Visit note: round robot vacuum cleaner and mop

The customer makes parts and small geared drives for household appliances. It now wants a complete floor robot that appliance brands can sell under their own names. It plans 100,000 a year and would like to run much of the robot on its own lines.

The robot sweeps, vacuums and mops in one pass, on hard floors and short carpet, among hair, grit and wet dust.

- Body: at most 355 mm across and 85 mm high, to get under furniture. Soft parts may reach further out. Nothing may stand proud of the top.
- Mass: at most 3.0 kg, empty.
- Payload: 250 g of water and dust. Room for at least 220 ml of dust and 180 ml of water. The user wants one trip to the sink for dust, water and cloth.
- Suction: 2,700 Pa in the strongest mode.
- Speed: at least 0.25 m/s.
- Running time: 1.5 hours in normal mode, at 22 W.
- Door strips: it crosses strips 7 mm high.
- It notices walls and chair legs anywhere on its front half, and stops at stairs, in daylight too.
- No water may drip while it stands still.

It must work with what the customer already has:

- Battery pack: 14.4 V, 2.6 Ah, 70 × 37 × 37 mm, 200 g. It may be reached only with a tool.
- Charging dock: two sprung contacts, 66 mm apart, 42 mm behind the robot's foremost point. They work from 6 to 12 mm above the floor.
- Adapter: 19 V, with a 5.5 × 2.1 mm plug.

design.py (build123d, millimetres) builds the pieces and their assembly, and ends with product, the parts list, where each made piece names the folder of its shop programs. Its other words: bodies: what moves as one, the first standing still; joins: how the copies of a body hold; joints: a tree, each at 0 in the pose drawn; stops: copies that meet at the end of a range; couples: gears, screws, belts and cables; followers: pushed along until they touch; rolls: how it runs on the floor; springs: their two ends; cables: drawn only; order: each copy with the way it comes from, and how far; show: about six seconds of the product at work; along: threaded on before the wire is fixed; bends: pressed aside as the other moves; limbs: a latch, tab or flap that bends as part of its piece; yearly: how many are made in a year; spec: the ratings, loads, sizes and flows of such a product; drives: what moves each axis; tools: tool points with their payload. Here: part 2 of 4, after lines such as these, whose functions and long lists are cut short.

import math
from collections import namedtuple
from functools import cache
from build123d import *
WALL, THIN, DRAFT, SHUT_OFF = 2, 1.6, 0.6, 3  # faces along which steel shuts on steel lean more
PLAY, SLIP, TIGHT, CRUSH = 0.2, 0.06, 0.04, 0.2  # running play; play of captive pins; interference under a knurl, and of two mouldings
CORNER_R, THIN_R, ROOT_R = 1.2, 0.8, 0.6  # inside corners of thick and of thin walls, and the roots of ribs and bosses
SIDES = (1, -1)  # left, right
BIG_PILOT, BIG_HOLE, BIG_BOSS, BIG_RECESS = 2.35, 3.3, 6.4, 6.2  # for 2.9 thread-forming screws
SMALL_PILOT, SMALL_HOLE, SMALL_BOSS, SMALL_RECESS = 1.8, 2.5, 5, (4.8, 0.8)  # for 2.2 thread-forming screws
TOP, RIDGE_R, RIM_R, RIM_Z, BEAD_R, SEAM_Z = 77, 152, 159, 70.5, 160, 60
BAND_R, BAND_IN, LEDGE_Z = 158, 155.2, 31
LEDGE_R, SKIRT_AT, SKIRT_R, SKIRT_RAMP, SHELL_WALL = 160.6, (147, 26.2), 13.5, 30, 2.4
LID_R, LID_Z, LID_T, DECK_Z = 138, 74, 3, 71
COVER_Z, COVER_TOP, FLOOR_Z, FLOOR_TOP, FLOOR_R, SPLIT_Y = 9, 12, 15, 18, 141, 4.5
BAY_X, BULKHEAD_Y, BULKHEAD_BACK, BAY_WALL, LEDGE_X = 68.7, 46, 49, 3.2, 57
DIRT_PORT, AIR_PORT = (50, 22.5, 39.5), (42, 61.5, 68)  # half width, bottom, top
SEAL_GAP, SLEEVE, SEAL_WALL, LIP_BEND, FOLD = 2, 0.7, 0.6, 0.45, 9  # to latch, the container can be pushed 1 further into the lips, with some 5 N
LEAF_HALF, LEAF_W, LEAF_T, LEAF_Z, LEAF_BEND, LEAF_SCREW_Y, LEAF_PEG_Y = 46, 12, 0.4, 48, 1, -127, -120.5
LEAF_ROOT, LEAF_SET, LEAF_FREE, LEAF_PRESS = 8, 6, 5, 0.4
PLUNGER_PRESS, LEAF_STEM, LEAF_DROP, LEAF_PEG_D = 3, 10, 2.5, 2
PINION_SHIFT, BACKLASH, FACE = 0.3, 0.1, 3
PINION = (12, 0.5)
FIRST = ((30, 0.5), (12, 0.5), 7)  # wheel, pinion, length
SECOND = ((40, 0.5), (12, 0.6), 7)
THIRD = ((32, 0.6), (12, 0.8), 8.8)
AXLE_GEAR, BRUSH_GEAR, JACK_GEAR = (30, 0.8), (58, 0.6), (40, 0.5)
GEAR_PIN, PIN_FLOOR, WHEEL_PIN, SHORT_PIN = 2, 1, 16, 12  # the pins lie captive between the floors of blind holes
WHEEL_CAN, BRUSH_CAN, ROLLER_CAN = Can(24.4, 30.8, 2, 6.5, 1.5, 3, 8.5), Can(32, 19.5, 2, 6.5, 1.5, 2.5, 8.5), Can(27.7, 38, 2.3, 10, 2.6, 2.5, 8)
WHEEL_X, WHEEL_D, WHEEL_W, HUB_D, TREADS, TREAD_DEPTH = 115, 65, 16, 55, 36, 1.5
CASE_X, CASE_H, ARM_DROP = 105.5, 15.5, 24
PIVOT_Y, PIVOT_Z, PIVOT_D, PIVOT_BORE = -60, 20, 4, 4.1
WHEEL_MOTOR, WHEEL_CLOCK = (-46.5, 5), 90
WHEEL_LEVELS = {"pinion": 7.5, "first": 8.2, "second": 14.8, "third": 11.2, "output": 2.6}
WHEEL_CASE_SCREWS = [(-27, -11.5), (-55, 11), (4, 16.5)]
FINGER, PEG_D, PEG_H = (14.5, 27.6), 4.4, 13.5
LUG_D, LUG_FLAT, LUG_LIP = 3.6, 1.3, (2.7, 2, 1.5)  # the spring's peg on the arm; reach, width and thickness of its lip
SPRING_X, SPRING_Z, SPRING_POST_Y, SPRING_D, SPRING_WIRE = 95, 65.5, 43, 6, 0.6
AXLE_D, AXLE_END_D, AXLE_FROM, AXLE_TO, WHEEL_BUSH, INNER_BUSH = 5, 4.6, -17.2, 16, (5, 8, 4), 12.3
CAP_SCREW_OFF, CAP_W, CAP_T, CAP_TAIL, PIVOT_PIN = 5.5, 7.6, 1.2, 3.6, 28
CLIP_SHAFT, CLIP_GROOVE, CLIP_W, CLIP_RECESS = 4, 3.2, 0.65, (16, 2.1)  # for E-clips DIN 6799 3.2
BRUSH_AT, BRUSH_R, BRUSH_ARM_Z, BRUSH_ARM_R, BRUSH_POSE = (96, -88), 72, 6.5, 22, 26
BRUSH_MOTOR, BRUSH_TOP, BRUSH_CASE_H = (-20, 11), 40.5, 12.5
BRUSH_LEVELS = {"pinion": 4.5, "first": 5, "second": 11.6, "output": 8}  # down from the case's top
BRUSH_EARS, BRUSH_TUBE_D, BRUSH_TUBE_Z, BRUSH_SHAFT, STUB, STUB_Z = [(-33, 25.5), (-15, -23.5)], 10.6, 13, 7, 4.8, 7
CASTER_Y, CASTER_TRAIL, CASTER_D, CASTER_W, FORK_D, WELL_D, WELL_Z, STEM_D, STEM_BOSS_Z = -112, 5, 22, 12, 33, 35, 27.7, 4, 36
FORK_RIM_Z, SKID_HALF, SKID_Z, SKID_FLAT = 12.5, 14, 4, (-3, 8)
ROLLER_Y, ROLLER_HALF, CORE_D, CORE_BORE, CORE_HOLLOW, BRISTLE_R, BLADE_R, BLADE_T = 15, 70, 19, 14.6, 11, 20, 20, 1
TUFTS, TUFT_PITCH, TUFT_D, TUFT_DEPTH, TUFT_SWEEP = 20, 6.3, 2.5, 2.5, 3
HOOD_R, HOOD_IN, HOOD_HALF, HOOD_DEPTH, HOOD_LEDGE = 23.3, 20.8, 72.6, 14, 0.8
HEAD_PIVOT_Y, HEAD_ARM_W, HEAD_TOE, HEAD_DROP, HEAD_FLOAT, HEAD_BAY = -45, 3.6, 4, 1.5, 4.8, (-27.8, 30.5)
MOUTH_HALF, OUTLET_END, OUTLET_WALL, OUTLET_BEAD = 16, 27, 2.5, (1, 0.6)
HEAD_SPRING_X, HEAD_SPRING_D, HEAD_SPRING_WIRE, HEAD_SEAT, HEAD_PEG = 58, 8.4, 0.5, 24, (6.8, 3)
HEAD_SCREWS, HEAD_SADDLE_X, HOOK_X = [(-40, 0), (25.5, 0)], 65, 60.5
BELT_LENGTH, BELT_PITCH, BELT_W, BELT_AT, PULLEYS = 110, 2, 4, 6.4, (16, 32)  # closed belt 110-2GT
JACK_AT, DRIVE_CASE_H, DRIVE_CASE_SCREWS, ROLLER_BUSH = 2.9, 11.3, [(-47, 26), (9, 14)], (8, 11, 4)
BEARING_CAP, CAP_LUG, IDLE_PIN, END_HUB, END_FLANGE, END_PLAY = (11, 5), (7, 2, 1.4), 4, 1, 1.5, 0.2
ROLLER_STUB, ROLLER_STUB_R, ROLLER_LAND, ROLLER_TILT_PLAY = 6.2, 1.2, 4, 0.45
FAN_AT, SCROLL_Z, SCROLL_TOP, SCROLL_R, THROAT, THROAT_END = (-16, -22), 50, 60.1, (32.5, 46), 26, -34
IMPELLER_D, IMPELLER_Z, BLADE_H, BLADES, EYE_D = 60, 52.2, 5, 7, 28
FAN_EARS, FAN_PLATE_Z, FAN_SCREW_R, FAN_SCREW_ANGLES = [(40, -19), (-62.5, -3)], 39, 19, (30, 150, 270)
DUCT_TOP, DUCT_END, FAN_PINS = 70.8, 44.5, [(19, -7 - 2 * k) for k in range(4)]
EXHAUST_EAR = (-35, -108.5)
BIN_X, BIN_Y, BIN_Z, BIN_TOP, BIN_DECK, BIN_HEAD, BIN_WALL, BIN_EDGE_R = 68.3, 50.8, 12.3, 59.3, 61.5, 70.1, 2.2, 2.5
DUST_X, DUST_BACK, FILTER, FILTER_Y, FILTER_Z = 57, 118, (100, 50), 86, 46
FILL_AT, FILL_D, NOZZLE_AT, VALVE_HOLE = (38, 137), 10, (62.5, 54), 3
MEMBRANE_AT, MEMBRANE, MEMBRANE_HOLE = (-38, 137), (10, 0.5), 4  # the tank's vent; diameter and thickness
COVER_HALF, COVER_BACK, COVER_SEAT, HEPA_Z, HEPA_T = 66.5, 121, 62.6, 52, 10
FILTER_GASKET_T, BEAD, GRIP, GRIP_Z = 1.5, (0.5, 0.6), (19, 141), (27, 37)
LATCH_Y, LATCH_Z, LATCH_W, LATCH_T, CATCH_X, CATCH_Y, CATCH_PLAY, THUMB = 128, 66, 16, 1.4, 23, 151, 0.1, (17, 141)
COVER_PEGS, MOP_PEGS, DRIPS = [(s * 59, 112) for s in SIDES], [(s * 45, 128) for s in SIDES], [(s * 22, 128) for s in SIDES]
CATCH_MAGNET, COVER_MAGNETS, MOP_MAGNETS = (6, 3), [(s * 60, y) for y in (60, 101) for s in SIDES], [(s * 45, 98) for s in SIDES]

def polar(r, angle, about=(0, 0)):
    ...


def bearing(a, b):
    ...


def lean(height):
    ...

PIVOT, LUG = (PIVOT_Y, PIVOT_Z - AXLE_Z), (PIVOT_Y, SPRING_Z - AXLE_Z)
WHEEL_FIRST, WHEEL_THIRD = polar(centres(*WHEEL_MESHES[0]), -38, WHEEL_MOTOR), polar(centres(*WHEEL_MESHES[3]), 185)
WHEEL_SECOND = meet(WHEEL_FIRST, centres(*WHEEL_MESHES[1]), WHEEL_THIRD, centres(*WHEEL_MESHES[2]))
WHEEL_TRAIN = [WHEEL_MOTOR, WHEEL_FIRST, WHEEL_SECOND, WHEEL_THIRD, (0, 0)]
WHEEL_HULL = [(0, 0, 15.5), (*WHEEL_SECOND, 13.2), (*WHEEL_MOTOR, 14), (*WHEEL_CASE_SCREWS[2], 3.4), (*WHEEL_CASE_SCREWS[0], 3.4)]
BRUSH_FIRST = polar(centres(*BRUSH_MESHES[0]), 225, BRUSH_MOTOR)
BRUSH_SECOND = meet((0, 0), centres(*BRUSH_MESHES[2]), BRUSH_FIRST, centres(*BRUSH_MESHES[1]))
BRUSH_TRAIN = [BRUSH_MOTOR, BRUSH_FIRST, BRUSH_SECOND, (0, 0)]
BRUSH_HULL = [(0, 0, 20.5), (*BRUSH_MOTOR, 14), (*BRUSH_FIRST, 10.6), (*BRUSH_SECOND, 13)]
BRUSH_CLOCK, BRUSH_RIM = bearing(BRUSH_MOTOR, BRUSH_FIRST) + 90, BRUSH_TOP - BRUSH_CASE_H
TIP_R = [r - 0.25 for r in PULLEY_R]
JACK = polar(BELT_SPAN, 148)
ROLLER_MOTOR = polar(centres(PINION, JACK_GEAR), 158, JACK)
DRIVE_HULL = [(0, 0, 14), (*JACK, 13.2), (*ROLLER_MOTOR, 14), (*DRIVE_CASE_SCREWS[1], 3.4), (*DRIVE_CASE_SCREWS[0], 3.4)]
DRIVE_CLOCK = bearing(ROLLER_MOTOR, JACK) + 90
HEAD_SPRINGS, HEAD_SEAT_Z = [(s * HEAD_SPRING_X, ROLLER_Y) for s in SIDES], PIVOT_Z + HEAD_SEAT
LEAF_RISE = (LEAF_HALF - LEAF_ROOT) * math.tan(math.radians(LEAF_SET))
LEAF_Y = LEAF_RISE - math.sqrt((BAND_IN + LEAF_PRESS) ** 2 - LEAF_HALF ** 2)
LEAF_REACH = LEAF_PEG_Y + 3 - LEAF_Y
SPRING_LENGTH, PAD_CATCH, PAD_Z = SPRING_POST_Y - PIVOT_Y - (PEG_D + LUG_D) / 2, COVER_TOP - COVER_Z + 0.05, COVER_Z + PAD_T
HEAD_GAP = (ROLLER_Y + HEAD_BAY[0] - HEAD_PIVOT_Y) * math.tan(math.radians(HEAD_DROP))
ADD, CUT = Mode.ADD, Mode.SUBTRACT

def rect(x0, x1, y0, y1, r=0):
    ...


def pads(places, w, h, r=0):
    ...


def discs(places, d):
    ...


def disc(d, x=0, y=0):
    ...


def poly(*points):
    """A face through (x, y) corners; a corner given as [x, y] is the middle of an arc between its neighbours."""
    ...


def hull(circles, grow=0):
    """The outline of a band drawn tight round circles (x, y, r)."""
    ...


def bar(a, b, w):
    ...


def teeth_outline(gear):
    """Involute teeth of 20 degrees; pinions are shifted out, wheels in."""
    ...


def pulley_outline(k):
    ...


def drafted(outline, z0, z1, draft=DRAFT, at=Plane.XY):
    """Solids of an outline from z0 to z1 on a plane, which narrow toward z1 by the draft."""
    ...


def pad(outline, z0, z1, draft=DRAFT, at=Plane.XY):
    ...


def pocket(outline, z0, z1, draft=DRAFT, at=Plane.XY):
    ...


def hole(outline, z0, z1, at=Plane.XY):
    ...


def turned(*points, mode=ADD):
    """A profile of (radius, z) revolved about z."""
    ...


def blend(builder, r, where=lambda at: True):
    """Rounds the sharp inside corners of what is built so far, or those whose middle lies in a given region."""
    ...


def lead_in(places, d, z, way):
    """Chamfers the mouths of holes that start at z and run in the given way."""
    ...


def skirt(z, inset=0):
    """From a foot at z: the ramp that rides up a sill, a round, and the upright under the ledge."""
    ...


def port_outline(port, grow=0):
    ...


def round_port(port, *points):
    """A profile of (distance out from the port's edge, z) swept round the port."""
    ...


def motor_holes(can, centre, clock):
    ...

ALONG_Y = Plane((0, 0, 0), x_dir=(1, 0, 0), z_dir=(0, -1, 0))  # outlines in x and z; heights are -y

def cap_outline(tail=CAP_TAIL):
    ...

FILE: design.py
@cache
def make_bumper_spring():
    """Drawn as it sits; its arms are bent further forward, and press on the bumper's window with 2 N."""
    r, reach = LEAF_BEND, LEAF_REACH
    corner = (r + LEAF_T, -r)
    with BuildPart() as p:
        pad(poly((reach, 0), (reach, LEAF_T), (corner[0], LEAF_T), list(polar(r + LEAF_T, 135, corner)), (0, -r), (0, -3), (LEAF_T, -3), (LEAF_T, -r), list(polar(r, 135, corner)), (corner[0], 0)), -LEAF_STEM / 2, LEAF_STEM / 2, 0, Plane.YZ)
        front = [(-LEAF_HALF, -LEAF_RISE), (-LEAF_ROOT, 0), (LEAF_ROOT, 0), (LEAF_HALF, -LEAF_RISE)]
        with BuildPart():
            pad(poly(*front, *[(x, y + LEAF_T) for x, y in front[::-1]]), -LEAF_DROP, -LEAF_DROP - LEAF_W, 0)
            add(drafted(rect(-LEAF_HALF, LEAF_HALF, -LEAF_DROP - LEAF_W, -LEAF_DROP, 1), -10, 10, 0, ALONG_Y), mode=Mode.INTERSECT)
        hole(disc(BIG_HOLE, 0, LEAF_SCREW_Y - LEAF_Y) + disc(LEAF_PEG_D + PLAY, 0, LEAF_PEG_Y - LEAF_Y), 0, LEAF_T)
    return p.part


# Gears
def compound_gear(wheel, pinion, length):
    with BuildPart() as p:
        pad(teeth_outline(wheel), 0, FACE, 0)
        rim = wheel[0] * wheel[1] - 8 * wheel[1]
        pocket(disc(rim) - disc(7), 0, 1)
        pad(pinion, FACE, length, 0)
        hole(disc(GEAR_PIN + 0.1), 0, length)
        lead_in([(0, 0)], GEAR_PIN + 0.1, 0, 1)
    return p.part


def motor_pinion(can):
    with BuildPart() as p:
        pad(teeth_outline(PINION), 0, 4, 0)
        hole(disc(can.shaft - TIGHT), 0, 4)
        lead_in([(0, 0)], can.shaft - TIGHT, 0, 1)
    return p.part


@cache
def make_pinion():
    return motor_pinion(WHEEL_CAN)


@cache
def make_roller_pinion():
    return motor_pinion(ROLLER_CAN)


@cache
def make_first_gear():
    return compound_gear(FIRST[0], teeth_outline(FIRST[1]), FIRST[2])


@cache
def make_second_gear():
    return compound_gear(SECOND[0], teeth_outline(SECOND[1]), SECOND[2])


@cache
def make_third_gear():
    return compound_gear(THIRD[0], teeth_outline(THIRD[1]), THIRD[2])


@cache
def make_jack_gear():
    return compound_gear(JACK_GEAR, pulley_outline(0), DRIVE_CASE_H - 0.5 - JACK_AT)


@cache
def make_axle_gear():
    length = INNER_BUSH - PLAY - WHEEL_LEVELS["output"]
    with BuildPart() as p:
        pad(teeth_outline(AXLE_GEAR), 0, 5, 0)
        pocket(disc(17), 0, 2.5)
        pad(disc(9), 2.5, 1.6)
        pad(disc(9), 5, length)
        hole(disc(AXLE_D - TIGHT), 0, length)
        lead_in([(0, 0)], AXLE_D - TIGHT, length, -1)
    return p.part


@cache
def make_brush_gear():
    """Its origin is on the floor; the shaft ends in the square stub that drives the brush."""
    z = BRUSH_TOP - BRUSH_LEVELS["output"]
    with BuildPart() as p:
        pad(teeth_outline(BRUSH_GEAR), z, z + FACE, 0)
        pocket(disc(29) - disc(11), z + FACE, z + FACE - 1)
        pad(disc(9), z + FACE, BRUSH_TOP - WALL - PLAY)
        pad(disc(BRUSH_SHAFT), BRUSH_TOP - WALL - PLAY, BRUSH_TOP - PLAY, 0)
        pad(disc(9.6), z, BRUSH_RIM + PLAY)
        pad(disc(BRUSH_SHAFT + 0.5), BRUSH_RIM + PLAY, BRUSH_TUBE_Z + 3.5)
        pad(disc(BRUSH_SHAFT), BRUSH_TUBE_Z + 3.5, STUB_Z + 4.5, 0)
        pad(pads([(0, 0)], STUB, STUB, 0.5), STUB_Z + 4.5, STUB_Z)
        pocket(disc(3.8), BRUSH_TOP, STUB_Z + 8)
        hole(disc(SMALL_PILOT), STUB_Z, STUB_Z + 6)
    return p.part


# Wheel modules
def gear_tray(circles, height, screws):
    """A gear case with the bosses for its cover."""
    pad(hull(circles), 0, height)
    pocket(hull(circles, -WALL), WALL, height, -DRAFT)
    pad(discs(screws, SMALL_BOSS), WALL, height)


def gear_lid(circles, height, screws):
    """A cover whose rim laps over its case; the screws' heads are sunk, for wheel arm and roller head to pass each other."""
    pad(hull(circles, 1.2), height + WALL, height - 1.5)
    pocket(hull(circles), height - 1.5, height)
    hole(discs(screws, SMALL_HOLE), height, height + WALL)
    pocket(discs(screws, SMALL_RECESS[0]), height + WALL, height + WALL - SMALL_RECESS[1])


def mirrored(piece, about):
    with BuildPart() as p:
        add(piece)
        mirror(about=about, mode=Mode.REPLACE)
    return p.part


def lip_window():
    """The steel that rises through the parting to form the underside of the spring peg's lip."""
    return drafted(rect(LUG[0] - PEG_D, LUG[0] - LUG_FLAT, LUG[1] - PEG_D / 2, LUG[1] + PEG_D / 2), PEG_H - LUG_LIP[2], 0, -SHUT_OFF)


@cache
def make_right_wheel_case():
    levels = WHEEL_LEVELS
    with BuildPart() as p:
        # the lugs for pivot, spring and stop
        pad(hull([(*PIVOT, 4), (WHEEL_MOTOR[0], WHEEL_MOTOR[1] - 3, 9)]), 0, 2.5)
        root = (WHEEL_MOTOR[0], WHEEL_MOTOR[1] + 2, 13)
        pad(hull([(*LUG, LUG_D / 2 - 0.1), root]), 0, 7)
        pocket(hull([(*polar(4.5, bearing(LUG, root), LUG), 3.4), root], -2.4), 7, 3)
        pad(hull([(*FINGER, PEG_D / 2 - 0.1), (3, 10, 6)]), 0, 2.5)
        gear_tray(WHEEL_HULL, CASE_H, WHEEL_CASE_SCREWS)
        for place, top in ((WHEEL_FIRST, levels["first"]), (WHEEL_SECOND, levels["second"] - SECOND[2])):
            pad(disc(SMALL_BOSS, *place), WALL, top - PLAY)
        blend(p, ROOT_R)
        # the pivot's rib and boss, the pegs, and the bosses of the third gear and the bush
        pad(bar(PIVOT, WHEEL_MOTOR, 2.4) - hull(WHEEL_HULL, -WALL / 2), 2.5, 7)
        pad(disc(8, *PIVOT), 0, CASE_H)
        pad(disc(PEG_D, *FINGER) + disc(LUG_D, *LUG), 0, PEG_H)
        pad(rect(LUG[0] - LUG_LIP[0], LUG[0], LUG[1] - LUG_LIP[1] / 2, LUG[1] + LUG_LIP[1] / 2, 0.5), PEG_H - LUG_LIP[2], PEG_H)  # the lip keeps the spring's hook on
        add(lip_window(), mode=CUT)
        pad(disc(SMALL_BOSS, *WHEEL_THIRD), WALL, levels["third"] - THIRD[2] - PLAY)
        pad(disc(WHEEL_BUSH[1] + 3.6), WALL, WHEEL_BUSH[2])
        hole(discs(WHEEL_CASE_SCREWS, SMALL_PILOT), CASE_H - 7, CASE_H)
        hole(motor_holes(WHEEL_CAN, WHEEL_MOTOR, WHEEL_CLOCK), 0, WALL)
        hole(disc(PIVOT_BORE, *PIVOT), 0, CASE_H)
        lead_in([PIVOT], PIVOT_BORE, 0, 1)
        hole(discs(WHEEL_TRAIN[1:4], GEAR_PIN + SLIP), PIN_FLOOR, CASE_H)
        pocket(disc(WHEEL_BUSH[1] - TIGHT), 0, WHEEL_BUSH[2])
        lead_in([(0, 0)], WHEEL_BUSH[1] - TIGHT, 0, 1)
    return p.part


@cache
def make_left_wheel_case():
    return mirrored(make_right_wheel_case(), Plane.XY)


@cache
def make_right_wheel_cover():
    levels = WHEEL_LEVELS
    with BuildPart() as p:
        gear_lid(WHEEL_HULL, CASE_H, WHEEL_CASE_SCREWS)
        for place, foot in ((WHEEL_FIRST, levels["first"] + FIRST[2]), (WHEEL_SECOND, levels["second"]), (WHEEL_THIRD, levels["third"])):
            pad(disc(4.6, *place), CASE_H, foot + PLAY)
        pad(discs(WHEEL_TRAIN[1:4], 4.6), CASE_H + WALL, WHEEL_PIN + 2 * PIN_FLOOR + 0.3)
        pocket(discs(WHEEL_TRAIN[1:4], GEAR_PIN + 0.26), 11, PIN_FLOOR + WHEEL_PIN + PLAY)
        pad(disc(WHEEL_BUSH[1] + 3.6), CASE_H, INNER_BUSH)
        pocket(disc(WHEEL_BUSH[1] - TIGHT), INNER_BUSH, INNER_BUSH + WHEEL_BUSH[2])
        lead_in([(0, 0)], WHEEL_BUSH[1] - TIGHT, INNER_BUSH, 1)
    return p.part


@cache
def make_left_wheel_cover():
    return mirrored(make_right_wheel_cover(), Plane.XY)


AXLE_TIP_R, HUB_MOUTH, KNURL = AXLE_END_D / 2 - lean(12), CASE_X - WHEEL_X + WHEEL_W / 2, 3  # past its knurl, the end tapers as the hub's bore does
AXLE_PROFILE = [(0, AXLE_FROM), (CLIP_SHAFT / 2 - 0.3, AXLE_FROM), (CLIP_SHAFT / 2, AXLE_FROM + 0.3), (CLIP_SHAFT / 2, AXLE_FROM + 2.4), (AXLE_TIP_R, AXLE_FROM + 3), (AXLE_END_D / 2, HUB_MOUTH - KNURL),
                (AXLE_END_D / 2, HUB_MOUTH), (AXLE_D / 2, -0.4), (AXLE_D / 2, AXLE_TO - 0.4), (AXLE_D / 2 - 0.3, AXLE_TO), (0, AXLE_TO)]
AXLE_CLIP = HUB_MOUTH - WHEEL_W + CLIP_RECESS[1] - CLIP_W


@cache
def make_axle():
    with BuildPart() as p:
        turned(*AXLE_PROFILE)
        hole(disc(AXLE_D) - disc(CLIP_GROOVE), AXLE_CLIP, AXLE_CLIP + CLIP_W)
    return p.part


@cache
def make_wheel_hub():
    """z = 0 is the outer face; the dish opens toward the gear case."""
    with BuildPart() as p:
        pad(disc(HUB_D), 0, WHEEL_W)
        pocket(disc(HUB_D - 5.8), 2.8, WHEEL_W, -DRAFT)
        pad(disc(9.6), 2.8, WHEEL_W)
        pad(disc(CLIP_RECESS[0] + 4.6), 2.8, CLIP_RECESS[1] + 2.5)
        blend(p, CORNER_R)
        with BuildSketch() as spokes:
            with PolarLocations(HUB_D / 4 + 1, 6):
                Rectangle(HUB_D / 2 - 4.5, 2.2)
        pad(spokes.sketch, 2.8, WHEEL_W - 1, 1)
        blend(p, ROOT_R)
        pocket(disc(AXLE_END_D - 0.01), WHEEL_W, CLIP_RECESS[1])
        pocket(disc(CLIP_RECESS[0]), 0, CLIP_RECESS[1])
        lead_in([(0, 0)], AXLE_END_D - TIGHT, WHEEL_W, -1)
        pocket(disc(HUB_D - 7) - disc(HUB_D - 9.4), 0, 0.4)
    return p.part


@cache
def make_tyre():
    with BuildPart() as p:
        for end, turn in ((0, 0), (WHEEL_W, 180 / TREADS)):
            with BuildSketch() as row:
                Circle(WHEEL_D / 2)
                with PolarLocations(WHEEL_D / 2, TREADS, start_angle=turn + 90 / TREADS):
                    Rectangle(2 * TREAD_DEPTH, 1.9, mode=CUT)
            pad(row.sketch, WHEEL_W / 2, end)
        pocket(disc(HUB_D), 0, WHEEL_W)
    return p.part


@cache
def make_pivot_cap():
    with BuildPart() as p:
        pad(cap_outline(), 0, CAP_T, 0)
        hole(disc(BIG_HOLE, 0, -CAP_SCREW_OFF), 0, CAP_T)
    return p.part


@cache
def make_wheel_spring():
    """The hooks go round the pegs of gear case and chassis: 106.7 inside them, it pulls 8.4 N with its initial tension, and presses
    the tyre down with 7 N, so that the robot's weight keeps the arm on its upper stop."""
    return make_ring(SPRING_D - 2 * SPRING_WIRE, SPRING_D, SPRING_LENGTH)


# Side brushes
def brush_ears():
    return Sketch([bar(ear, polar(6, bearing(ear, BRUSH_SECOND if ear[1] < 0 else BRUSH_MOTOR), ear), 7).face() for ear in BRUSH_EARS])


@cache
def make_left_brush_case():
    levels = BRUSH_LEVELS
    with BuildPart() as p:
        pad(hull(BRUSH_HULL), BRUSH_RIM, BRUSH_TOP)
        pad(brush_ears(), BRUSH_RIM, BRUSH_RIM + THIN)
        pocket(hull(BRUSH_HULL, -1.8), BRUSH_RIM, BRUSH_TOP - WALL)
        for place, foot in ((BRUSH_FIRST, levels["first"]), (BRUSH_SECOND, levels["second"] - SECOND[2])):
            pad(disc(SMALL_BOSS, *place), BRUSH_TOP - WALL, BRUSH_TOP - foot + PLAY)
        hole(discs(BRUSH_TRAIN[1:3], GEAR_PIN + 0.1), BRUSH_RIM, BRUSH_RIM - WALL + PIN_FLOOR + SHORT_PIN + PLAY)
        hole(disc(BRUSH_SHAFT + PLAY) + motor_holes(BRUSH_CAN, BRUSH_MOTOR, BRUSH_CLOCK), BRUSH_TOP - WALL, BRUSH_TOP)
        hole(discs(BRUSH_EARS, BIG_HOLE), BRUSH_RIM, BRUSH_RIM + THIN)
    return p.part


@cache
def make_right_brush_case():
    return mirrored(make_left_brush_case(), Plane.YZ)


@cache
def make_left_brush_cover():
    levels = BRUSH_LEVELS
    with BuildPart() as p:
        pad(hull(BRUSH_HULL) + brush_ears(), BRUSH_RIM, BRUSH_RIM - WALL, 0)
        pad(disc(BRUSH_TUBE_D + lean(2 * (BRUSH_RIM - WALL - FLOOR_TOP))), BRUSH_RIM - WALL, BRUSH_TUBE_Z)
        for place, top in ((BRUSH_FIRST, levels["first"] + FIRST[2]), (BRUSH_SECOND, levels["second"])):
            pad(disc(SMALL_BOSS, *place), BRUSH_RIM, BRUSH_TOP - top - PLAY)
        pocket(disc(BRUSH_SHAFT + 1), BRUSH_RIM, BRUSH_TUBE_Z + 3)
        hole(disc(BRUSH_SHAFT + PLAY), BRUSH_TUBE_Z, BRUSH_TUBE_Z + 3)
        hole(discs(BRUSH_TRAIN[1:3], GEAR_PIN + SLIP), BRUSH_RIM - WALL + PIN_FLOOR, BRUSH_TOP)
        hole(discs(BRUSH_EARS, BIG_HOLE), BRUSH_RIM - WALL, BRUSH_RIM)
    return p.part


@cache
def make_right_brush_cover():
    return mirrored(make_left_brush_cover(), Plane.YZ)


def tuft_plan():
    return poly((13, -1.5), (BRUSH_ARM_R + 1, -1.5), (BRUSH_R, -3.6), (BRUSH_R, 3.6), (BRUSH_ARM_R + 1, 1.5), (13, 1.5))


@cache
def make_bristle_tuft():
    """Drawn as the floor bends it"""
    z, r = BRUSH_ARM_Z, BRUSH_ARM_R + 1
    with BuildPart() as p:
        pad(poly((13, z - 0.8), (r, z - 0.8), [48, 2.2], (BRUSH_R, 0), (BRUSH_R, 1), [48, 3.9], (r, z + 0.8), (13, z + 0.8)), -4, 4, 0, ALONG_Y)
        add(drafted(tuft_plan(), 0, COVER_Z, 0), mode=Mode.INTERSECT)
    return p.part


@cache
def make_brush_hub():
    z = BRUSH_ARM_Z
    with BuildPart() as p:
        with BuildSketch() as star:
            Circle(11)
            with PolarLocations(BRUSH_ARM_R / 2, 3):
                Rectangle(BRUSH_ARM_R, 5.4)
        pad(star.sketch, z, z + 1.9, 5)
        pad(star.sketch, z, z - 1.9, 5)
        pad(disc(19), z - 1.9, 3.4, 30)
        # the socket for the square stub and the screw's recess
        pad(disc(9), z, STUB_Z + 4.4)
        pocket(disc(16) - disc(9.4), z + 1.9, z - 1.6)
        pocket(pads([(0, 0)], STUB + 0.15, STUB + 0.15, 0.5), STUB_Z + 4.4, STUB_Z)
        pocket(disc(5), 3.4, STUB_Z - 1.5)
        hole(disc(SMALL_HOLE), STUB_Z - 1.5, STUB_Z)
        add([make_bristle_tuft().rotate(Axis.Z, 120 * k) for k in range(3)], mode=CUT)
    return p.part


@cache
def make_felt_ring():
    with BuildPart() as p:
        pad(disc(13.4) - disc(BRUSH_SHAFT + 0.1), 0, 1.5, 0)
    return p.part


# Caster
FORK_TOP = WELL_Z - 1.7
STEM_PROFILE = [(0, FORK_TOP - WALL - 1.5), (3.2, FORK_TOP - WALL - 1.5), (3.5, FORK_TOP - WALL - 1.2), (3.5, FORK_TOP - WALL), (STEM_D / 2, FORK_TOP - WALL), (STEM_D / 2, STEM_BOSS_Z + 2), (STEM_D / 2 - 0.3, STEM_BOSS_Z + 2.4), (0, STEM_BOSS_Z + 2.4)]
STEM_CLIP = STEM_BOSS_Z + 0.15


@cache
def make_caster_fork():
    cheeks = pads([(s * (CASTER_W / 2 + PLAY + 1.2), 0) for s in SIDES], 2.4, 2 * SKID_HALF)
    with BuildPart() as p:
        pad(disc(FORK_D), FORK_TOP, FORK_RIM_Z)
        pocket(disc(FORK_D - 3.8), FORK_TOP - WALL, FORK_RIM_Z, -DRAFT)
        pocket(rect(-CASTER_W / 2 - PLAY, CASTER_W / 2 + PLAY, 0, FORK_D), FORK_TOP - WALL, FORK_RIM_Z, -DRAFT)
        pad(cheeks, FORK_TOP - WALL, FORK_RIM_Z)
        blend(p, THIN_R)
        # the cheeks are skids, which lift the nose until the roller can climb
        with BuildPart():
            pad(cheeks, FORK_TOP - WALL, SKID_Z)
            skid = poly((-SKID_HALF, COVER_Z + 0.5), *[(y, SKID_Z) for y in SKID_FLAT], (SKID_HALF, COVER_Z + 0.5), (SKID_HALF, FORK_RIM_Z), (-SKID_HALF, FORK_RIM_Z))
            add(drafted(skid, -10, 10, 0, Plane.YZ), mode=Mode.INTERSECT)
        pad(disc(8), FORK_TOP, WELL_Z - 0.1)
        blend(p, ROOT_R, lambda at: at.Z > FORK_TOP - 1)
        hole(disc(STEM_D - TIGHT), FORK_TOP - WALL, WELL_Z)
        lead_in([(0, 0)], STEM_D - TIGHT, FORK_TOP - WALL, 1)
        hole(disc(GEAR_PIN - TIGHT, CASTER_TRAIL, CASTER_D / 2), -10, 10, Plane.YZ)
    return p.part


@cache
def make_caster_roller():
    r, half = CASTER_D / 2, CASTER_W / 2
    with BuildPart() as p:
        turned((0, -half), (r - 1.2, -half), [r, 0], (r - 1.2, half), (0, half))
        for s in SIDES:
            pocket(disc(CASTER_D - 5.4) - disc(5.4), s * half, s * 1, 1)
        hole(disc(GEAR_PIN + PLAY), -half, half)
    return p.part


@cache
def make_caster_stem():
    with BuildPart() as p:
        turned(*STEM_PROFILE)
        hole(disc(STEM_D + 1) - disc(CLIP_GROOVE), STEM_CLIP, STEM_CLIP + CLIP_W)
    return p.part


# Roller head. The origin is the middle of the roller.
OUTLET, OUTLET_FROM = (DIRT_PORT[0], DIRT_PORT[1] - PIVOT_Z, DIRT_PORT[2] - PIVOT_Z), HOOD_R + HOOD_LEDGE
CORE_HALF = ROLLER_HALF - END_HUB - END_FLANGE


@cache
def make_roller_housing():
    pivot, arm_x = HEAD_PIVOT_Y - ROLLER_Y, HOOD_HALF - HEAD_ARM_W / 2
    arch = lambda r: poly((-r, 0), (r, 0), [0, r])
    with BuildPart() as p:
        pad(arch(HOOD_R), -HOOD_HALF, HOOD_HALF, 0, Plane.YZ)
        pad(rect(-HOOD_HALF, HOOD_HALF, -HOOD_R - HOOD_LEDGE, HOOD_R + HOOD_LEDGE), 0, -HOOD_DEPTH)
        # the outlet ends in a collar, with a bead that keeps the bellows on
        pad(rect(-OUTLET[0] - OUTLET_WALL, OUTLET[0] + OUTLET_WALL, 5, OUTLET_FROM), 0, OUTLET[2] + OUTLET_WALL)
        for start, grow in ((HOOD_R, OUTLET_WALL), (OUTLET_END - OUTLET_BEAD[0], OUTLET_WALL + OUTLET_BEAD[1])):
            with BuildPart():
                pad(port_outline(OUTLET, grow), -start, -OUTLET_END, 0, ALONG_Y)
                add(drafted(rect(-OUTLET[0] - grow, OUTLET[0] + grow, 0, 40), -1, HOOD_R + 1), mode=Mode.INTERSECT)
        # arms with their trunnions, which land on the chassis floor, the screw bosses and the seats of the springs
        arms = pads([(s * arm_x, (pivot - HEAD_TOE - HOOD_R + 1) / 2) for s in SIDES], HEAD_ARM_W, -pivot + HEAD_TOE - HOOD_R + 1)
        pad(arms, 0, 4.5)
        pad(arms, 0, FLOOR_TOP + HEAD_GAP - PIVOT_Z)
        seats = [(x, 0) for x, _ in HEAD_SPRINGS]
        pad(discs(seats, HEAD_SPRING_D + 2), HOOD_IN, HEAD_SEAT)
        pad(discs(seats, HEAD_PEG[0]), HEAD_SEAT, HEAD_SEAT + HEAD_PEG[1])
        pocket(discs(seats, HEAD_PEG[0] - 3), HEAD_SEAT + HEAD_PEG[1], HOOD_R)
        for s in SIDES:
            pad(disc(PIVOT_D - PLAY, pivot, 0), s * (HEAD_SADDLE_X - CAP_W / 2), s * arm_x, 0, Plane.YZ)
        pad(discs(HEAD_SCREWS, SMALL_BOSS), HOOD_HALF - 7, HOOD_HALF - 0.1, 0, Plane.YZ)
        # the pocket of the bearing cap
        width, thickness = BEARING_CAP
        bulge = rect(-ROLLER_HALF - thickness - 3.2, -ROLLER_HALF, -width / 2 - 2.4, width / 2 + 2.4)
        pad(bulge, 0, width / 2 + WALL)
        pad(bulge, 0, -HOOD_DEPTH)
        # the end faces lean in, and the drive end is faced square
        pocket(rect(-100, -HOOD_HALF, -HOOD_R - 1, HOOD_R + 1) - bulge, 0, HOOD_R, -DRAFT)
        room = drafted(arch(HOOD_IN), -100, 100, 0, Plane.YZ)[0] & drafted(rect(-ROLLER_HALF - 0.6, ROLLER_HALF + 0.6, -40, 40), 0, HOOD_R)[0]
        add(room, mode=CUT)
        pocket(rect(-ROLLER_HALF - 0.6, ROLLER_HALF + 0.6, -HOOD_IN, HOOD_IN), 0, -HOOD_DEPTH, -DRAFT)
        blend(p, THIN_R, lambda at: abs(abs(at.X) - ROLLER_HALF - 0.6) < 0.3 and abs(at.Y) < HOOD_IN + 0.2)
        blend(p, ROOT_R, lambda at: abs(abs(at.X) - OUTLET[0] - OUTLET_WALL) < 0.3 and HOOD_DEPTH < at.Y < HOOD_IN)
        pocket(rect(-ROLLER_HALF - thickness - 2 * END_PLAY - 0.2, -ROLLER_HALF + 1, -width / 2 - 0.25, width / 2 + 0.25), -HOOD_DEPTH, width / 2)
        pocket(port_outline(OUTLET), -OUTLET_END - 1, -8, DRAFT, ALONG_Y)
        hole(disc(ROLLER_BUSH[1] + 3.3), ROLLER_HALF, HOOD_HALF, Plane.YZ)
        hole(discs(HEAD_SCREWS, SMALL_PILOT), HOOD_HALF - 5.7, HOOD_HALF, Plane.YZ)
    return p.part


@cache
def make_head_spring():
    return make_ring(HEAD_SPRING_D - 2 * HEAD_SPRING_WIRE, HEAD_SPRING_D, DECK_Z - HEAD_SEAT_Z)


GUARD_EDGE, GUARD_RIM, HOOK_TIP = HOOD_R + HOOD_LEDGE + PLAY, 3.2, 0.7  # the hooks' ramps of 45 degrees let go under a firm pull

def hook_windows(out=0):
    return pads([(s * HOOK_X, t * (GUARD_EDGE - 0.9 + out / 2)) for s in SIDES for t in SIDES], 8, 1.8 + out)


@cache
def make_roller_guard():
    z, edge = -HOOD_DEPTH, GUARD_EDGE
    with BuildPart() as p:
        pad(rect(-ROLLER_HALF - BEARING_CAP[1] - 3, HOOD_HALF - 0.3, -edge - GUARD_RIM, edge + GUARD_RIM, 2), z, z - WALL, 25)
        hole(rect(1 - ROLLER_HALF, ROLLER_HALF - 1, -MOUTH_HALF, MOUTH_HALF, 1), z - WALL, z)
        pad(pads([(-ROLLER_HALF - 3.2, 0)], WALL, 8), z, -BEARING_CAP[0] / 2 - 0.05)
        pad(pads([(s * (ROLLER_HALF - 0.3), t * (HOOD_IN - 2.8)) for s in SIDES for t in SIDES], THIN, 4), z, z + 2.5)  # tabs that locate it between the housing's end walls
        for t in SIDES:
            hook = poly((t * edge, z), (t * (edge + 1.5), z), (t * (edge + 1.3), 2.8), (t * (edge + 0.1), 2.8), (t * (edge - 0.8), HOOK_TIP + 0.3), (t * (edge - 0.8), HOOK_TIP), (t * (edge - 0.15), HOOK_TIP - 0.65))
            for s in SIDES:
                add(drafted(hook, -100, 100, 0, Plane.YZ)[0] & drafted(pads([(s * HOOK_X, 0)], 8, 80), z, 3, SHUT_OFF)[0])
        hole(hook_windows(), z - WALL, z)
    return p.part


@cache
def make_squeegee():
    with BuildPart() as p:
        pad(pads([(0, 0)], 2 * ROLLER_HALF - 6, PIVOT_Z - HOOD_DEPTH, 0.5), 0, 1, 0)
    return p.part


def core_socket(grow=0):
    """Round, with two flats that carry the torque."""
    return disc(CORE_BORE + grow) & pads([(0, 0)], 2 * CORE_BORE, CORE_BORE - 1.2 + grow)


def blade_seats():
    return pads([(0, s * (CORE_D / 2 + 0.8)) for s in SIDES], BLADE_T + 3, 3.4)


def tuft_places():
    """Two staggered rows in a V, which leads the dirt to the middle; the holes of a row are parallel, for one slide to form them."""
    r, places = CORE_D / 2, []
    for s in SIDES:
        for k in range(TUFTS):
            x = (k - TUFTS / 2 + 0.5 + s / 4) * TUFT_PITCH
            aside = TUFT_SWEEP * (2 * abs(x) / CORE_HALF - 1)
            places.append(Plane((x, s * (math.sqrt(r * r - aside * aside) - r), s * aside), x_dir=(1, 0, 0), z_dir=(0, s, 0)))
    return places


@cache
def make_roller_core():
    """It lies along x; the blades stand in the two grooves, the tufts in the holes."""
    with BuildPart() as p:
        pad(disc(CORE_D) + blade_seats(), -CORE_HALF, CORE_HALF, 0, Plane.YZ)
        hole(pads([(0, s * (CORE_D / 2 + 2)) for s in SIDES], BLADE_T + 0.1, 4), 1.5 - CORE_HALF, CORE_HALF - 1.5, Plane.YZ)
        for s in SIDES:
            hole(core_socket(), s * CORE_HALF, s * (CORE_HALF - 4), Plane.YZ)
            pocket(disc(CORE_HOLLOW), s * (CORE_HALF - 4), s * 1, DRAFT, Plane.YZ)
        floor = CORE_D / 2 - TUFT_DEPTH
        with BuildPart(mode=Mode.PRIVATE) as pin:
            turned((0, floor - 0.4), (TUFT_D / 2, floor), (TUFT_D / 2, CORE_D), (0, CORE_D))
        add([place.location * pin.part for place in tuft_places()], mode=CUT)
    return p.part


END_Z = CORE_HALF - ROLLER_HALF
END_FOOT = END_Z - 3.9


def roller_end():
    """The flange stands back from the hub, so that the roller can be tilted out of its housing."""
    pad(disc(10), -END_HUB, 0)
    pad(disc(CORE_D + 6), -END_HUB, END_Z)
    pad(core_socket(CRUSH), END_Z, END_FOOT + 1, 0)
    pad(core_socket(CRUSH), END_FOOT + 1, END_FOOT, 20)


@cache
def make_roller_drive_end():
    with BuildPart() as p:
        roller_end()
        pocket(pads([(0, 0)], ROLLER_STUB + ROLLER_TILT_PLAY, ROLLER_STUB + ROLLER_TILT_PLAY, ROLLER_STUB_R), END_FOOT, 0)
    return p.part


@cache
def make_roller_idle_end():
    with BuildPart() as p:
        roller_end()
        pocket(disc(CORE_BORE - 3.8) - disc(8.6), END_FOOT, END_Z - 0.3)
        pocket(disc(5.4), END_FOOT, -1.8)
        pad(disc(IDLE_PIN), 0, 4.2, 0)
        chamfer(p.edges().sort_by(Axis.Z)[-1], 0.4)
    return p.part


@cache
def make_bearing_cap():
    """Its lug takes the gate, and lets it into the housing only with that side toward the open mouth."""
    (width, thickness), (lug_w, lug_out, lug_t) = BEARING_CAP, CAP_LUG
    with BuildPart() as p:
        pad(pads([(0, 0)], width, width, 1), 0, thickness)
        pad(rect(-lug_w / 2, lug_w / 2, 0, width / 2 + lug_out), 0, lug_t)
        hole(disc(IDLE_PIN + PLAY), 0, thickness)
    return p.part


@cache
def make_roller_blade():
    with BuildPart() as p:
        pad(rect(1.7 - CORE_HALF, CORE_HALF - 1.7, CORE_D / 2, BLADE_R, 0.5), -BLADE_T / 2, BLADE_T / 2, 0)
    return p.part


@cache
def make_roller_tuft():
    """z runs outward, and is CORE_D / 2 at the mouth of its hole; the wire staple that anchors it is left off"""
    r, root = TUFT_D / 2 + TIGHT / 2, CORE_D / 2
    with BuildPart() as p:
        turned((0, root - TUFT_DEPTH), (r, root - TUFT_DEPTH), (r, root), (2, BRISTLE_R - 0.1), (0, BRISTLE_R - 0.1))
    return p.part


@cache
def make_roller_drive_case():
    with BuildPart() as p:
        pad(bar(HEAD_SCREWS[0], ROLLER_MOTOR, 6) + bar(HEAD_SCREWS[1], (5, 0), 6), 0, WALL)
        gear_tray(DRIVE_HULL, DRIVE_CASE_H, DRIVE_CASE_SCREWS)
        blend(p, ROOT_R)
        hole(discs(DRIVE_CASE_SCREWS, SMALL_PILOT), DRIVE_CASE_H - 7, DRIVE_CASE_H)
        hole(motor_holes(ROLLER_CAN, ROLLER_MOTOR, DRIVE_CLOCK), 0, WALL)
        pad(disc(ROLLER_BUSH[1] + 3.2), 0, WALL - ROLLER_BUSH[2])
        pad(disc(SMALL_BOSS, *JACK), WALL, JACK_AT - PLAY)
        hole(disc(ROLLER_BUSH[1] - 2 * TIGHT), -WALL, WALL)  # the bush is shut in between the pulley and the roller
        lead_in([(0, 0)], ROLLER_BUSH[1] - 2 * TIGHT, WALL, -1)
        hole(disc(GEAR_PIN + SLIP, *JACK), PIN_FLOOR, JACK_AT)
        hole(discs(HEAD_SCREWS, SMALL_HOLE), 0, WALL)
    return p.part


@cache
def make_roller_drive_cover():
    with BuildPart() as p:
        gear_lid(DRIVE_HULL, DRIVE_CASE_H, DRIVE_CASE_SCREWS)
        pad(disc(SMALL_BOSS, *JACK) + disc(9), DRIVE_CASE_H, DRIVE_CASE_H - 0.3)
        pad(disc(SMALL_BOSS, *JACK), DRIVE_CASE_H + WALL, SHORT_PIN + 2 * PIN_FLOOR + PLAY)
        hole(disc(GEAR_PIN + 0.1, *JACK), 10, PIN_FLOOR + SHORT_PIN + 0.1)
        hole(disc(IDLE_PIN + PLAY), 10, DRIVE_CASE_H + WALL)
    return p.part


@cache
def make_roller_pulley():
    top = DRIVE_CASE_H - 0.5
    with BuildPart() as p:
        pad(disc(2 * TIP_R[1] + 2.4), BELT_AT - 0.4, BELT_AT - 2)
        pad(pulley_outline(1), BELT_AT - 0.4, top, 0)
        pocket(disc(2 * TIP_R[1] - 4.6) - disc(7.6), top, BELT_AT)
        pad(disc(IDLE_PIN), top, top + 2.3, 0)
        pad(disc(ROLLER_BUSH[0] + 1.6), BELT_AT - 2, WALL + PLAY)
        pad(disc(ROLLER_BUSH[0] - 0.1), WALL + PLAY, -2.3, 0)
        # past its land the square stub tapers, for the roller to be tilted off it
        stub, end = pads([(0, 0)], ROLLER_STUB, ROLLER_STUB, ROLLER_STUB_R), -2.3 - ROLLER_LAND
        pad(stub, -2.3, end)
        pad(offset(stub, -lean(ROLLER_LAND), mode=Mode.PRIVATE), end, end - 2, 12)
        pocket(disc(2.8), end - 2, top - 1.5)
    return p.part


@cache
def make_belt():
    circles = [(*JACK, TIP_R[0]), (0, 0, TIP_R[1])]
    with BuildPart() as p:
        pad(hull(circles, 0.7) - hull(circles, 0.02), 0, BELT_W, 0)
    return p.part


# Fan. The origin is on the floor under its axis.
def volute(grow=0):
    """The spiral from the tongue, anticlockwise, to the throat, which runs forward."""
    small, large = SCROLL_R
    step = (large - small) / 6
    east, north, west = small + 3 * step, small + 4.5 * step, large
    points = [(-THROAT + grow, THROAT_END - grow), (-THROAT + grow, -math.sqrt((small + grow) ** 2 - (THROAT - grow) ** 2)), [0, -small - 1.5 * step - grow], (east + grow, 0), [0, north + grow], (-west - grow, 0), (-west - grow, THROAT_END - grow)]
    with BuildSketch() as s:
        add(poly(*points))
        for corners, r in (((0, 6), 2 * THIN_R + grow), ((1,), ROOT_R - min(grow, 0)), ((3, 5), small)):  # the throat's end, the tongue, and where the arcs meet
            fillet([s.vertices().sort_by_distance((*points[k], 0))[0] for k in corners], r)
    return s.sketch


def fan_outlet():
    return rect(-THROAT - 12, -THROAT - 0.6, THROAT_END + 0.6, -17, 1)


@cache
def make_fan_scroll():
    bosses = [polar(FAN_SCREW_R, a) for a in FAN_SCREW_ANGLES]
    with BuildPart() as p:
        pad(volute(1.8), SCROLL_Z, SCROLL_TOP)
        pad(Sketch([bar(ear, (ear[0] * 0.75, ear[1] * 0.75), 9).face() for ear in FAN_EARS]), SCROLL_Z, SCROLL_Z + WALL)
        pocket(volute(), SCROLL_Z + THIN, SCROLL_TOP, -DRAFT)
        pad(discs(bosses, SMALL_BOSS), SCROLL_Z, FAN_PLATE_Z + 1)
        blend(p, THIN_R)
        pocket(discs(bosses, SMALL_PILOT + 0.06), FAN_PLATE_Z + 1, SCROLL_Z)
        hole(disc(EYE_D) + fan_outlet() + discs(FAN_EARS, BIG_HOLE), SCROLL_Z, SCROLL_Z + WALL)
    return p.part


def duct_outline(grow=0):
    """From the fan's eye to the air port; it is open at the rear."""
    x, half, end, r = -FAN_AT[0], AIR_PORT[0] + 2.6 + grow, DUCT_END - FAN_AT[1] + (0 if grow >= 0 else 3), 20 + grow
    return poly(polar(r, 175), [0, -r], polar(r, -35), (x + half, DUCT_END - FAN_AT[1] - 12), (x + half, end), (x - half, end), (x - half, DUCT_END - FAN_AT[1] - 12))


@cache
def make_fan_cover():
    top = SCROLL_TOP + THIN
    with BuildPart() as p:
        pad(volute(1.7) + duct_outline(), SCROLL_TOP, top, 0)
        pad(volute(0.05) - volute(-1), SCROLL_TOP, SCROLL_TOP - 1, 0)
        pad((duct_outline(-1.8) - duct_outline(-2.8)) & rect(-99, 99, -99, DUCT_END - FAN_AT[1] - 3), top, top + 1, 0)
        pad(duct_outline() & rect(-99, 99, DUCT_END - FAN_AT[1] - 1.2, 99), SCROLL_TOP, SCROLL_TOP - 1.5, 0)  # the lower lip of the air seal lands on this apron
        hole(disc(EYE_D), SCROLL_TOP, top)
    return p.part


@cache
def make_intake_duct():
    with BuildPart() as p:
        pad(duct_outline(), SCROLL_TOP + THIN, DUCT_TOP)
        fillet(p.edges().group_by(Axis.Z)[-1].sort_by(Axis.Y)[:-1], THIN_R + 1.7)
        pocket(duct_outline(-1.7), SCROLL_TOP + THIN, DUCT_TOP - 1.7, SHUT_OFF)
        blend(p, THIN_R)
    return p.part


@cache
def make_impeller():
    r = IMPELLER_D / 2 - 0.3
    blade = poly(polar(13, 0), list(polar(21, -27)), polar(r - 1.4, -58.5), polar(r, -57), list(polar(22.2, -24.5)), polar(13.8, 5.5))
    with BuildPart() as p:
        pad(disc(IMPELLER_D + 2), 0, 1.2)
        pad(Sketch([blade.face().rotate(Axis.Z, k * 360 / BLADES) for k in range(BLADES)]), 1.2, 1.2 + BLADE_H, 1.5)
        pad(disc(7), 1.2, 5, 8)
        blend(p, ROOT_R)
        add(drafted(disc(IMPELLER_D), 0, 1.2 + BLADE_H), mode=Mode.INTERSECT)
        hole(disc(3 - TIGHT * 0.75), 0, 5)
        lead_in([(0, 0)], 3, 0, 1)
    return p.part


@cache
def make_impeller_shroud():
    with BuildPart() as p:
        pad(disc(IMPELLER_D + 1.8) - disc(EYE_D), 1.1, 0, 0)
        pad(disc(IMPELLER_D + 1.8) - disc(IMPELLER_D - 0.5), 0, -0.8, 0)  # centres it on the blades
    return p.part


def exhaust_outline(grow=0):
    """Beside the battery bay, then flaring toward the vent; it is open at the front."""
    inner, outer, out = -39 + grow, -56.4 - grow, 0 if grow >= 0 else 4
    return poly((inner, -36.5 + grow), (outer, -36.5 + grow), (outer, -103 + grow * 0.4), (-74 - grow - out * 0.8, -117 + grow * 0.6 - out * 0.64), (-42.5 + grow - out * 0.1, -133.5 - out), (inner, -110))


@cache
def make_exhaust_duct():
    with BuildPart() as p:
        pad(exhaust_outline(), SCROLL_Z, FLOOR_TOP)
        pad(bar(EXHAUST_EAR, (EXHAUST_EAR[0] - 8, EXHAUST_EAR[1]), 7.6), SCROLL_Z, SCROLL_Z - THIN)
        pocket(exhaust_outline(-2.1), SCROLL_Z - THIN, FLOOR_TOP, -DRAFT)
        blend(p, THIN_R)
        hole(Pos(*FAN_AT) * fan_outlet() & exhaust_outline(-2.2), SCROLL_Z - THIN - THIN_R, SCROLL_Z)
        hole(disc(BIG_HOLE, *EXHAUST_EAR), SCROLL_Z - THIN, SCROLL_Z)
    return p.part


BULKHEAD_MIDDLE, SEAL_REACH = (BULKHEAD_Y + BULKHEAD_BACK) / 2, SEAL_GAP + LIP_BEND


def bulkhead_half(port):
    return (BULKHEAD_BACK - BULKHEAD_Y) / 2 - lean((port[1] + port[2]) / 2 - FLOOR_Z)


@cache
def make_dirt_bellows():
    """z runs forward from the middle of the bulkhead. From the rear: the lip that the container bends, the groove that grips
    the port's edge, the fold that follows the roller head, and the ring that lies behind the bead of its outlet."""
    half, t, ring = bulkhead_half(DIRT_PORT), SEAL_WALL, OUTLET_WALL - 0.1
    tip, bead = -half - SEAL_REACH, BULKHEAD_MIDDLE - ROLLER_Y - OUTLET_END + OUTLET_BEAD[0] + 0.1
    apex = (half + bead) / 2 + t
    lip = [(0, -half - t), (2.4, tip), (2.4 + 0.7 * t, tip + 0.7 * t), (1.4 * t, -half - t)]
    groove = [(2, -half - t), (2, -half), (SLEEVE + 0.1, -half), (SLEEVE + 0.1, half), (2.6, half)]
    outside = [(2.6, half + 0.4), (FOLD, apex - t), (FOLD, apex + t), (ring + 1.5, bead + 1.1 * t), (ring + 1.5, bead + 1.6), (ring, bead + 1.6)]
    inside = [(ring, bead), (ring + 1.5, bead), (FOLD - t, apex + 0.2), (FOLD - t, apex - 0.2), (1.8, half + 1.2 * t), (0, half + 1.2 * t)]
    with BuildPart() as p:
        round_port(DIRT_PORT, *lip, *groove, *outside, *inside)
    return p.part


@cache
def make_air_seal():
    """It grips the edge of the air port; the intake duct bends one lip, the container the other."""
    half, t = bulkhead_half(AIR_PORT), SEAL_WALL
    side = lambda tip: [(0.1, half), (1.2, half), (1.2, half + t), (1.4 * t - SLEEVE, half + t), (1.4 + 0.7 * t, tip - 0.7 * t), (1.4, tip), (-SLEEVE, half + t)]
    with BuildPart() as p:
        round_port(AIR_PORT, *side(BULKHEAD_MIDDLE - DUCT_END + LIP_BEND), *[(out, -z) for out, z in side(half + SEAL_REACH)[::-1]])
    return p.part


# Container and mop
INLET, BIN_RIM = (DIRT_PORT[0] - 1, DIRT_PORT[1] + 0.5, DIRT_PORT[2] - 0.5), BIN_WALL + lean(BIN_TOP - LEDGE_Z)


def container_ports():
    return port_outline(INLET) + disc(VALVE_HOLE, *NOZZLE_AT)


def magnet_pockets(places, z, way):
    hole(discs(places, CATCH_MAGNET[0] + 0.1), z, z + way * CATCH_MAGNET[1])


@cache
def make_container():
    plan = rect(-BIN_X, BIN_X, BIN_Y, 200, BIN_EDGE_R)
    floor = BIN_Z + SHELL_WALL
    with BuildPart() as p:
        pad(plan, LEDGE_Z, BIN_TOP)
        pad(plan, LEDGE_Z, BIN_Z)
        fillet(p.edges().group_by(Axis.Z)[0], BIN_EDGE_R - 0.5)
        turned((0, BIN_Z), *skirt(BIN_Z, 0.4), (BAND_R, LEDGE_Z), (BAND_R - lean(BIN_TOP - LEDGE_Z), BIN_TOP), (0, BIN_TOP), mode=Mode.INTERSECT)
        # the tank wraps round the dust chamber
        with BuildPart(mode=Mode.PRIVATE) as room:
            turned((0, floor), *skirt(floor, 0.4 + SHELL_WALL)[:2], [BAND_IN - 1.2, 19.7], (BAND_IN + 0.5, SKIRT_AT[1] - 2), (BAND_IN + 0.9, BIN_TOP), (0, BIN_TOP))
            fillet(room.edges().filter_by(GeomType.CIRCLE).filter_by(lambda e: e.radius > BIN_X and e.center().Z < BIN_TOP - 1), 4)
        with BuildPart(mode=CUT):
            pad(rect(BIN_RIM - BIN_X, BIN_X - BIN_RIM, BIN_Y + BIN_RIM, 200) - rect(-DUST_X - 1.8, DUST_X + 1.8, 0, DUST_BACK + 1.8, 3 + 1.8), BIN_TOP, floor)
            add(room.part, mode=Mode.INTERSECT)
            with BuildPart(mode=CUT) as hood:
                pad(rect(-GRIP[0] - BIN_WALL, GRIP[0] + BIN_WALL, GRIP[1] - BIN_WALL, 200, 3 + BIN_WALL), floor, GRIP_Z[1] + BIN_WALL)
                fillet(hood.edges().group_by(Axis.Z)[-1], CORNER_R + BIN_WALL)
        pocket(rect(-DUST_X, DUST_X, BIN_Y + BIN_RIM, DUST_BACK, 3), BIN_TOP, floor)
        blend(p, CORNER_R, lambda at: abs(at.Z - LEDGE_Z) > 0.1 or math.hypot(at.X, at.Y) < BAND_IN + 1)
        # the fingers reach in under the skirt and hook behind the rear wall
        grip = rect(-GRIP[0], GRIP[0], GRIP[1], 200, 3)
        pocket(grip, BIN_Z, GRIP_Z[0])
        pocket(rect(lean(15) - GRIP[0], GRIP[0] - lean(15), GRIP[1] + lean(15), 200, 3) & disc(2 * BAND_IN + 1.2), GRIP_Z[0], GRIP_Z[1])
        blend(p, CORNER_R, lambda at: abs(at.X) < GRIP[0] and at.Y > GRIP[1] and at.Z > LEDGE_Z + 0.5)
        hole(container_ports(), -BIN_Y - 4, 1 - BIN_Y, ALONG_Y)
        pad(discs(MOP_PEGS, 9.2), floor, floor + 3.8)
        pad(discs(MOP_MAGNETS, 9.6), floor, floor + SHELL_WALL)
        blend(p, CORNER_R, lambda at: abs(at.Z - floor) < 0.1)
        hole(discs(MOP_PEGS[:1], 5 + PLAY) + pads(MOP_PEGS[1:], 5.9, 5 + PLAY, 2), BIN_Z, floor + 1.8)
        lead_in(MOP_PEGS, 5 + PLAY, BIN_Z, 1)
        magnet_pockets(MOP_MAGNETS, BIN_Z, 1)
        hole(discs(DRIPS, VALVE_HOLE), BIN_Z, floor)
    return p.part


def filter_outline(grow=0):
    return rect(-FILTER[0] / 2 - grow, FILTER[0] / 2 + grow, FILTER_Y - FILTER[1] / 2 - grow, FILTER_Y + FILTER[1] / 2 + grow, max(2 + grow, 1))


LATCH_SCREWS = [(s * 5, LATCH_Y) for s in SIDES]
BIN_MOUTH, MAGNET_Z = BULKHEAD_BACK - lean(BIN_TOP - FLOOR_Z) + SEAL_GAP, BIN_DECK + CATCH_MAGNET[1]
FRAME_TOP = COVER_SEAT + BEAD[1] + 1


@cache
def make_container_top():
    plan = rect(-BIN_X, BIN_X, BIN_MOUTH, 200, BIN_EDGE_R)
    with BuildPart() as p:
        pad(plan & disc(2 * BEAD_R), BIN_TOP, BIN_DECK)
        pad((rect(0.1 - BIN_X, BIN_X - 0.1, 0, 200) & disc(2 * RIM_R)) - disc(2 * RIM_R - 4.2), BIN_DECK, BIN_HEAD)
        blend(p, THIN_R, lambda at: at.Y < RIM_R - 1 and abs(at.X) < 1)
        pocket(rect(-THUMB[0] - 0.5, THUMB[0] + 0.5, THUMB[1], 200), BIN_HEAD, BIN_DECK + 1)
        # a tongue that locates it for welding
        pad(rect(0.1 - DUST_X, DUST_X - 0.1, BIN_Y + BIN_RIM + 0.1, DUST_BACK - 0.1, 3) - rect(1.4 - DUST_X, DUST_X - 1.4, BIN_Y + BIN_RIM + 1.4, DUST_BACK - 1.4, 1.7), BIN_TOP, BIN_TOP - 1.5)
        pad(discs(LATCH_SCREWS, SMALL_BOSS), BIN_DECK, LATCH_Z)
        blend(p, ROOT_R, lambda at: at.Z < BIN_DECK + 0.1 and abs(at.X) < DUST_X - 1 and BIN_Y + BIN_RIM + 1 < at.Y < (DUST_BACK - 1 if at.Z < BIN_DECK - 1 else THUMB[1]))
        hole(discs(LATCH_SCREWS, SMALL_PILOT), BIN_TOP + 1.3, LATCH_Z)
        pad(discs(COVER_PEGS, 3), BIN_DECK, BIN_DECK + 4.5)
        pad(discs(COVER_MAGNETS, 8.6), BIN_DECK, MAGNET_Z)
        magnet_pockets(COVER_MAGNETS, MAGNET_Z, -1)
        hole(filter_outline(2.1) + disc(FILL_D, *FILL_AT) + disc(MEMBRANE_HOLE, *MEMBRANE_AT), BIN_TOP, BIN_DECK)
    return p.part


def cover_outline():
    return rect(-COVER_HALF, COVER_HALF, BIN_MOUTH, COVER_BACK, 3)


@cache
def make_filter_gasket():
    """The filter's frame and its cover both stand on it with narrow beads, which sink in by a quarter."""
    with BuildPart() as p:
        pad(cover_outline() - filter_outline(2.1) - discs(COVER_MAGNETS, 8.8) - discs(COVER_PEGS, 3.2), 0, FILTER_GASKET_T, 0)
    return p.part


@cache
def make_filter_frame():
    with BuildPart() as p:
        under = COVER_SEAT + BEAD[1]
        pad(filter_outline(2), under, FILTER_Z)
        pad(filter_outline(4), under, FRAME_TOP)
        pad(filter_outline(4) - filter_outline(4 - BEAD[0]), under, COVER_SEAT, 0)
        pad(pads([(s * (FILTER[0] / 2 + 2.6), FILTER_Y) for s in SIDES], 1.4, 24), FRAME_TOP, AIR_PORT[2])  # it is lifted out by these tabs, on which the cover bears
        pocket(filter_outline(0.35), FRAME_TOP, FILTER_Z + 1.5)
        panes = [(x * FILTER[0] / 4, FILTER_Y + y * FILTER[1] / 4) for x in (-0.98, 0.98) for y in (-0.96, 0.96)]
        hole(pads(panes, FILTER[0] / 2 - 3.5, FILTER[1] / 2 - 3.5, 1), FILTER_Z, FILTER_Z + 1.5)
    return p.part


def filter_sheet(thickness):
    with BuildPart() as p:
        pad(pads([(0, 0)], *FILTER, 2), 0, thickness, 0)
    return p.part


@cache
def make_filter_mesh():
    return filter_sheet(0.5)


@cache
def make_filter_foam():
    return filter_sheet(4)


@cache
def make_hepa_filter():
    """Its foam edge is drawn as the frame squeezes it, from 2 to 1.3"""
    with BuildPart() as p:
        pad(Pos(0, -FILTER_Y) * filter_outline(0.35 - lean(FRAME_TOP - HEPA_Z - HEPA_T)), HEPA_T, 0)
        for z, shift in ((HEPA_T, -1), (0, 1)):
            hole(pads([(4 * k + shift, 0) for k in range(-11, 12)], 1.4, FILTER[1] - 5), z, 5 + shift * 4)
    return p.part


@cache
def make_filter_cover():
    half, back = COVER_HALF, COVER_BACK
    with BuildPart() as p:
        pad(cover_outline(), COVER_SEAT, BIN_HEAD)
        pocket(rect(1.8 - half, half - 1.8, BIN_MOUTH + 1.8, back - 1.8, 1.5) + rect(-AIR_PORT[0], AIR_PORT[0], BIN_MOUTH - 2, back - 5), COVER_SEAT, AIR_PORT[2], SHUT_OFF)
        blend(p, THIN_R)
        hole(rect(BEAD[0] - half, half - BEAD[0], BIN_MOUTH + BEAD[0], back - BEAD[0], 2.5), COVER_SEAT, COVER_SEAT + BEAD[1])
        pad(discs(COVER_PEGS, 6.4), AIR_PORT[2], FRAME_TOP)
        hole(discs(COVER_PEGS[:1], 3 + PLAY) + pads(COVER_PEGS[1:], 3.9, 3 + PLAY, 1.2), FRAME_TOP, AIR_PORT[2] - 1)
        lead_in(COVER_PEGS, 3 + PLAY, FRAME_TOP, 1)
        # the wrong way round, the front magnets land on the pegs and the container doesn't go in
        pad(pads([(x * 1.01, y) for x, y in COVER_MAGNETS], 9.8, 8.6, 1), AIR_PORT[2], MAGNET_Z)
        magnet_pockets(COVER_MAGNETS, MAGNET_Z, 1)
        # ribs that hold the filters down
        pad(pads([(s * 30, FILTER_Y) for s in SIDES], 1.4, FILTER[1] - 1), AIR_PORT[2], HEPA_Z + HEPA_T)
        blend(p, ROOT_R, lambda at: abs(at.X) < AIR_PORT[0] and at.Z > BIN_HEAD - 3)
    return p.part
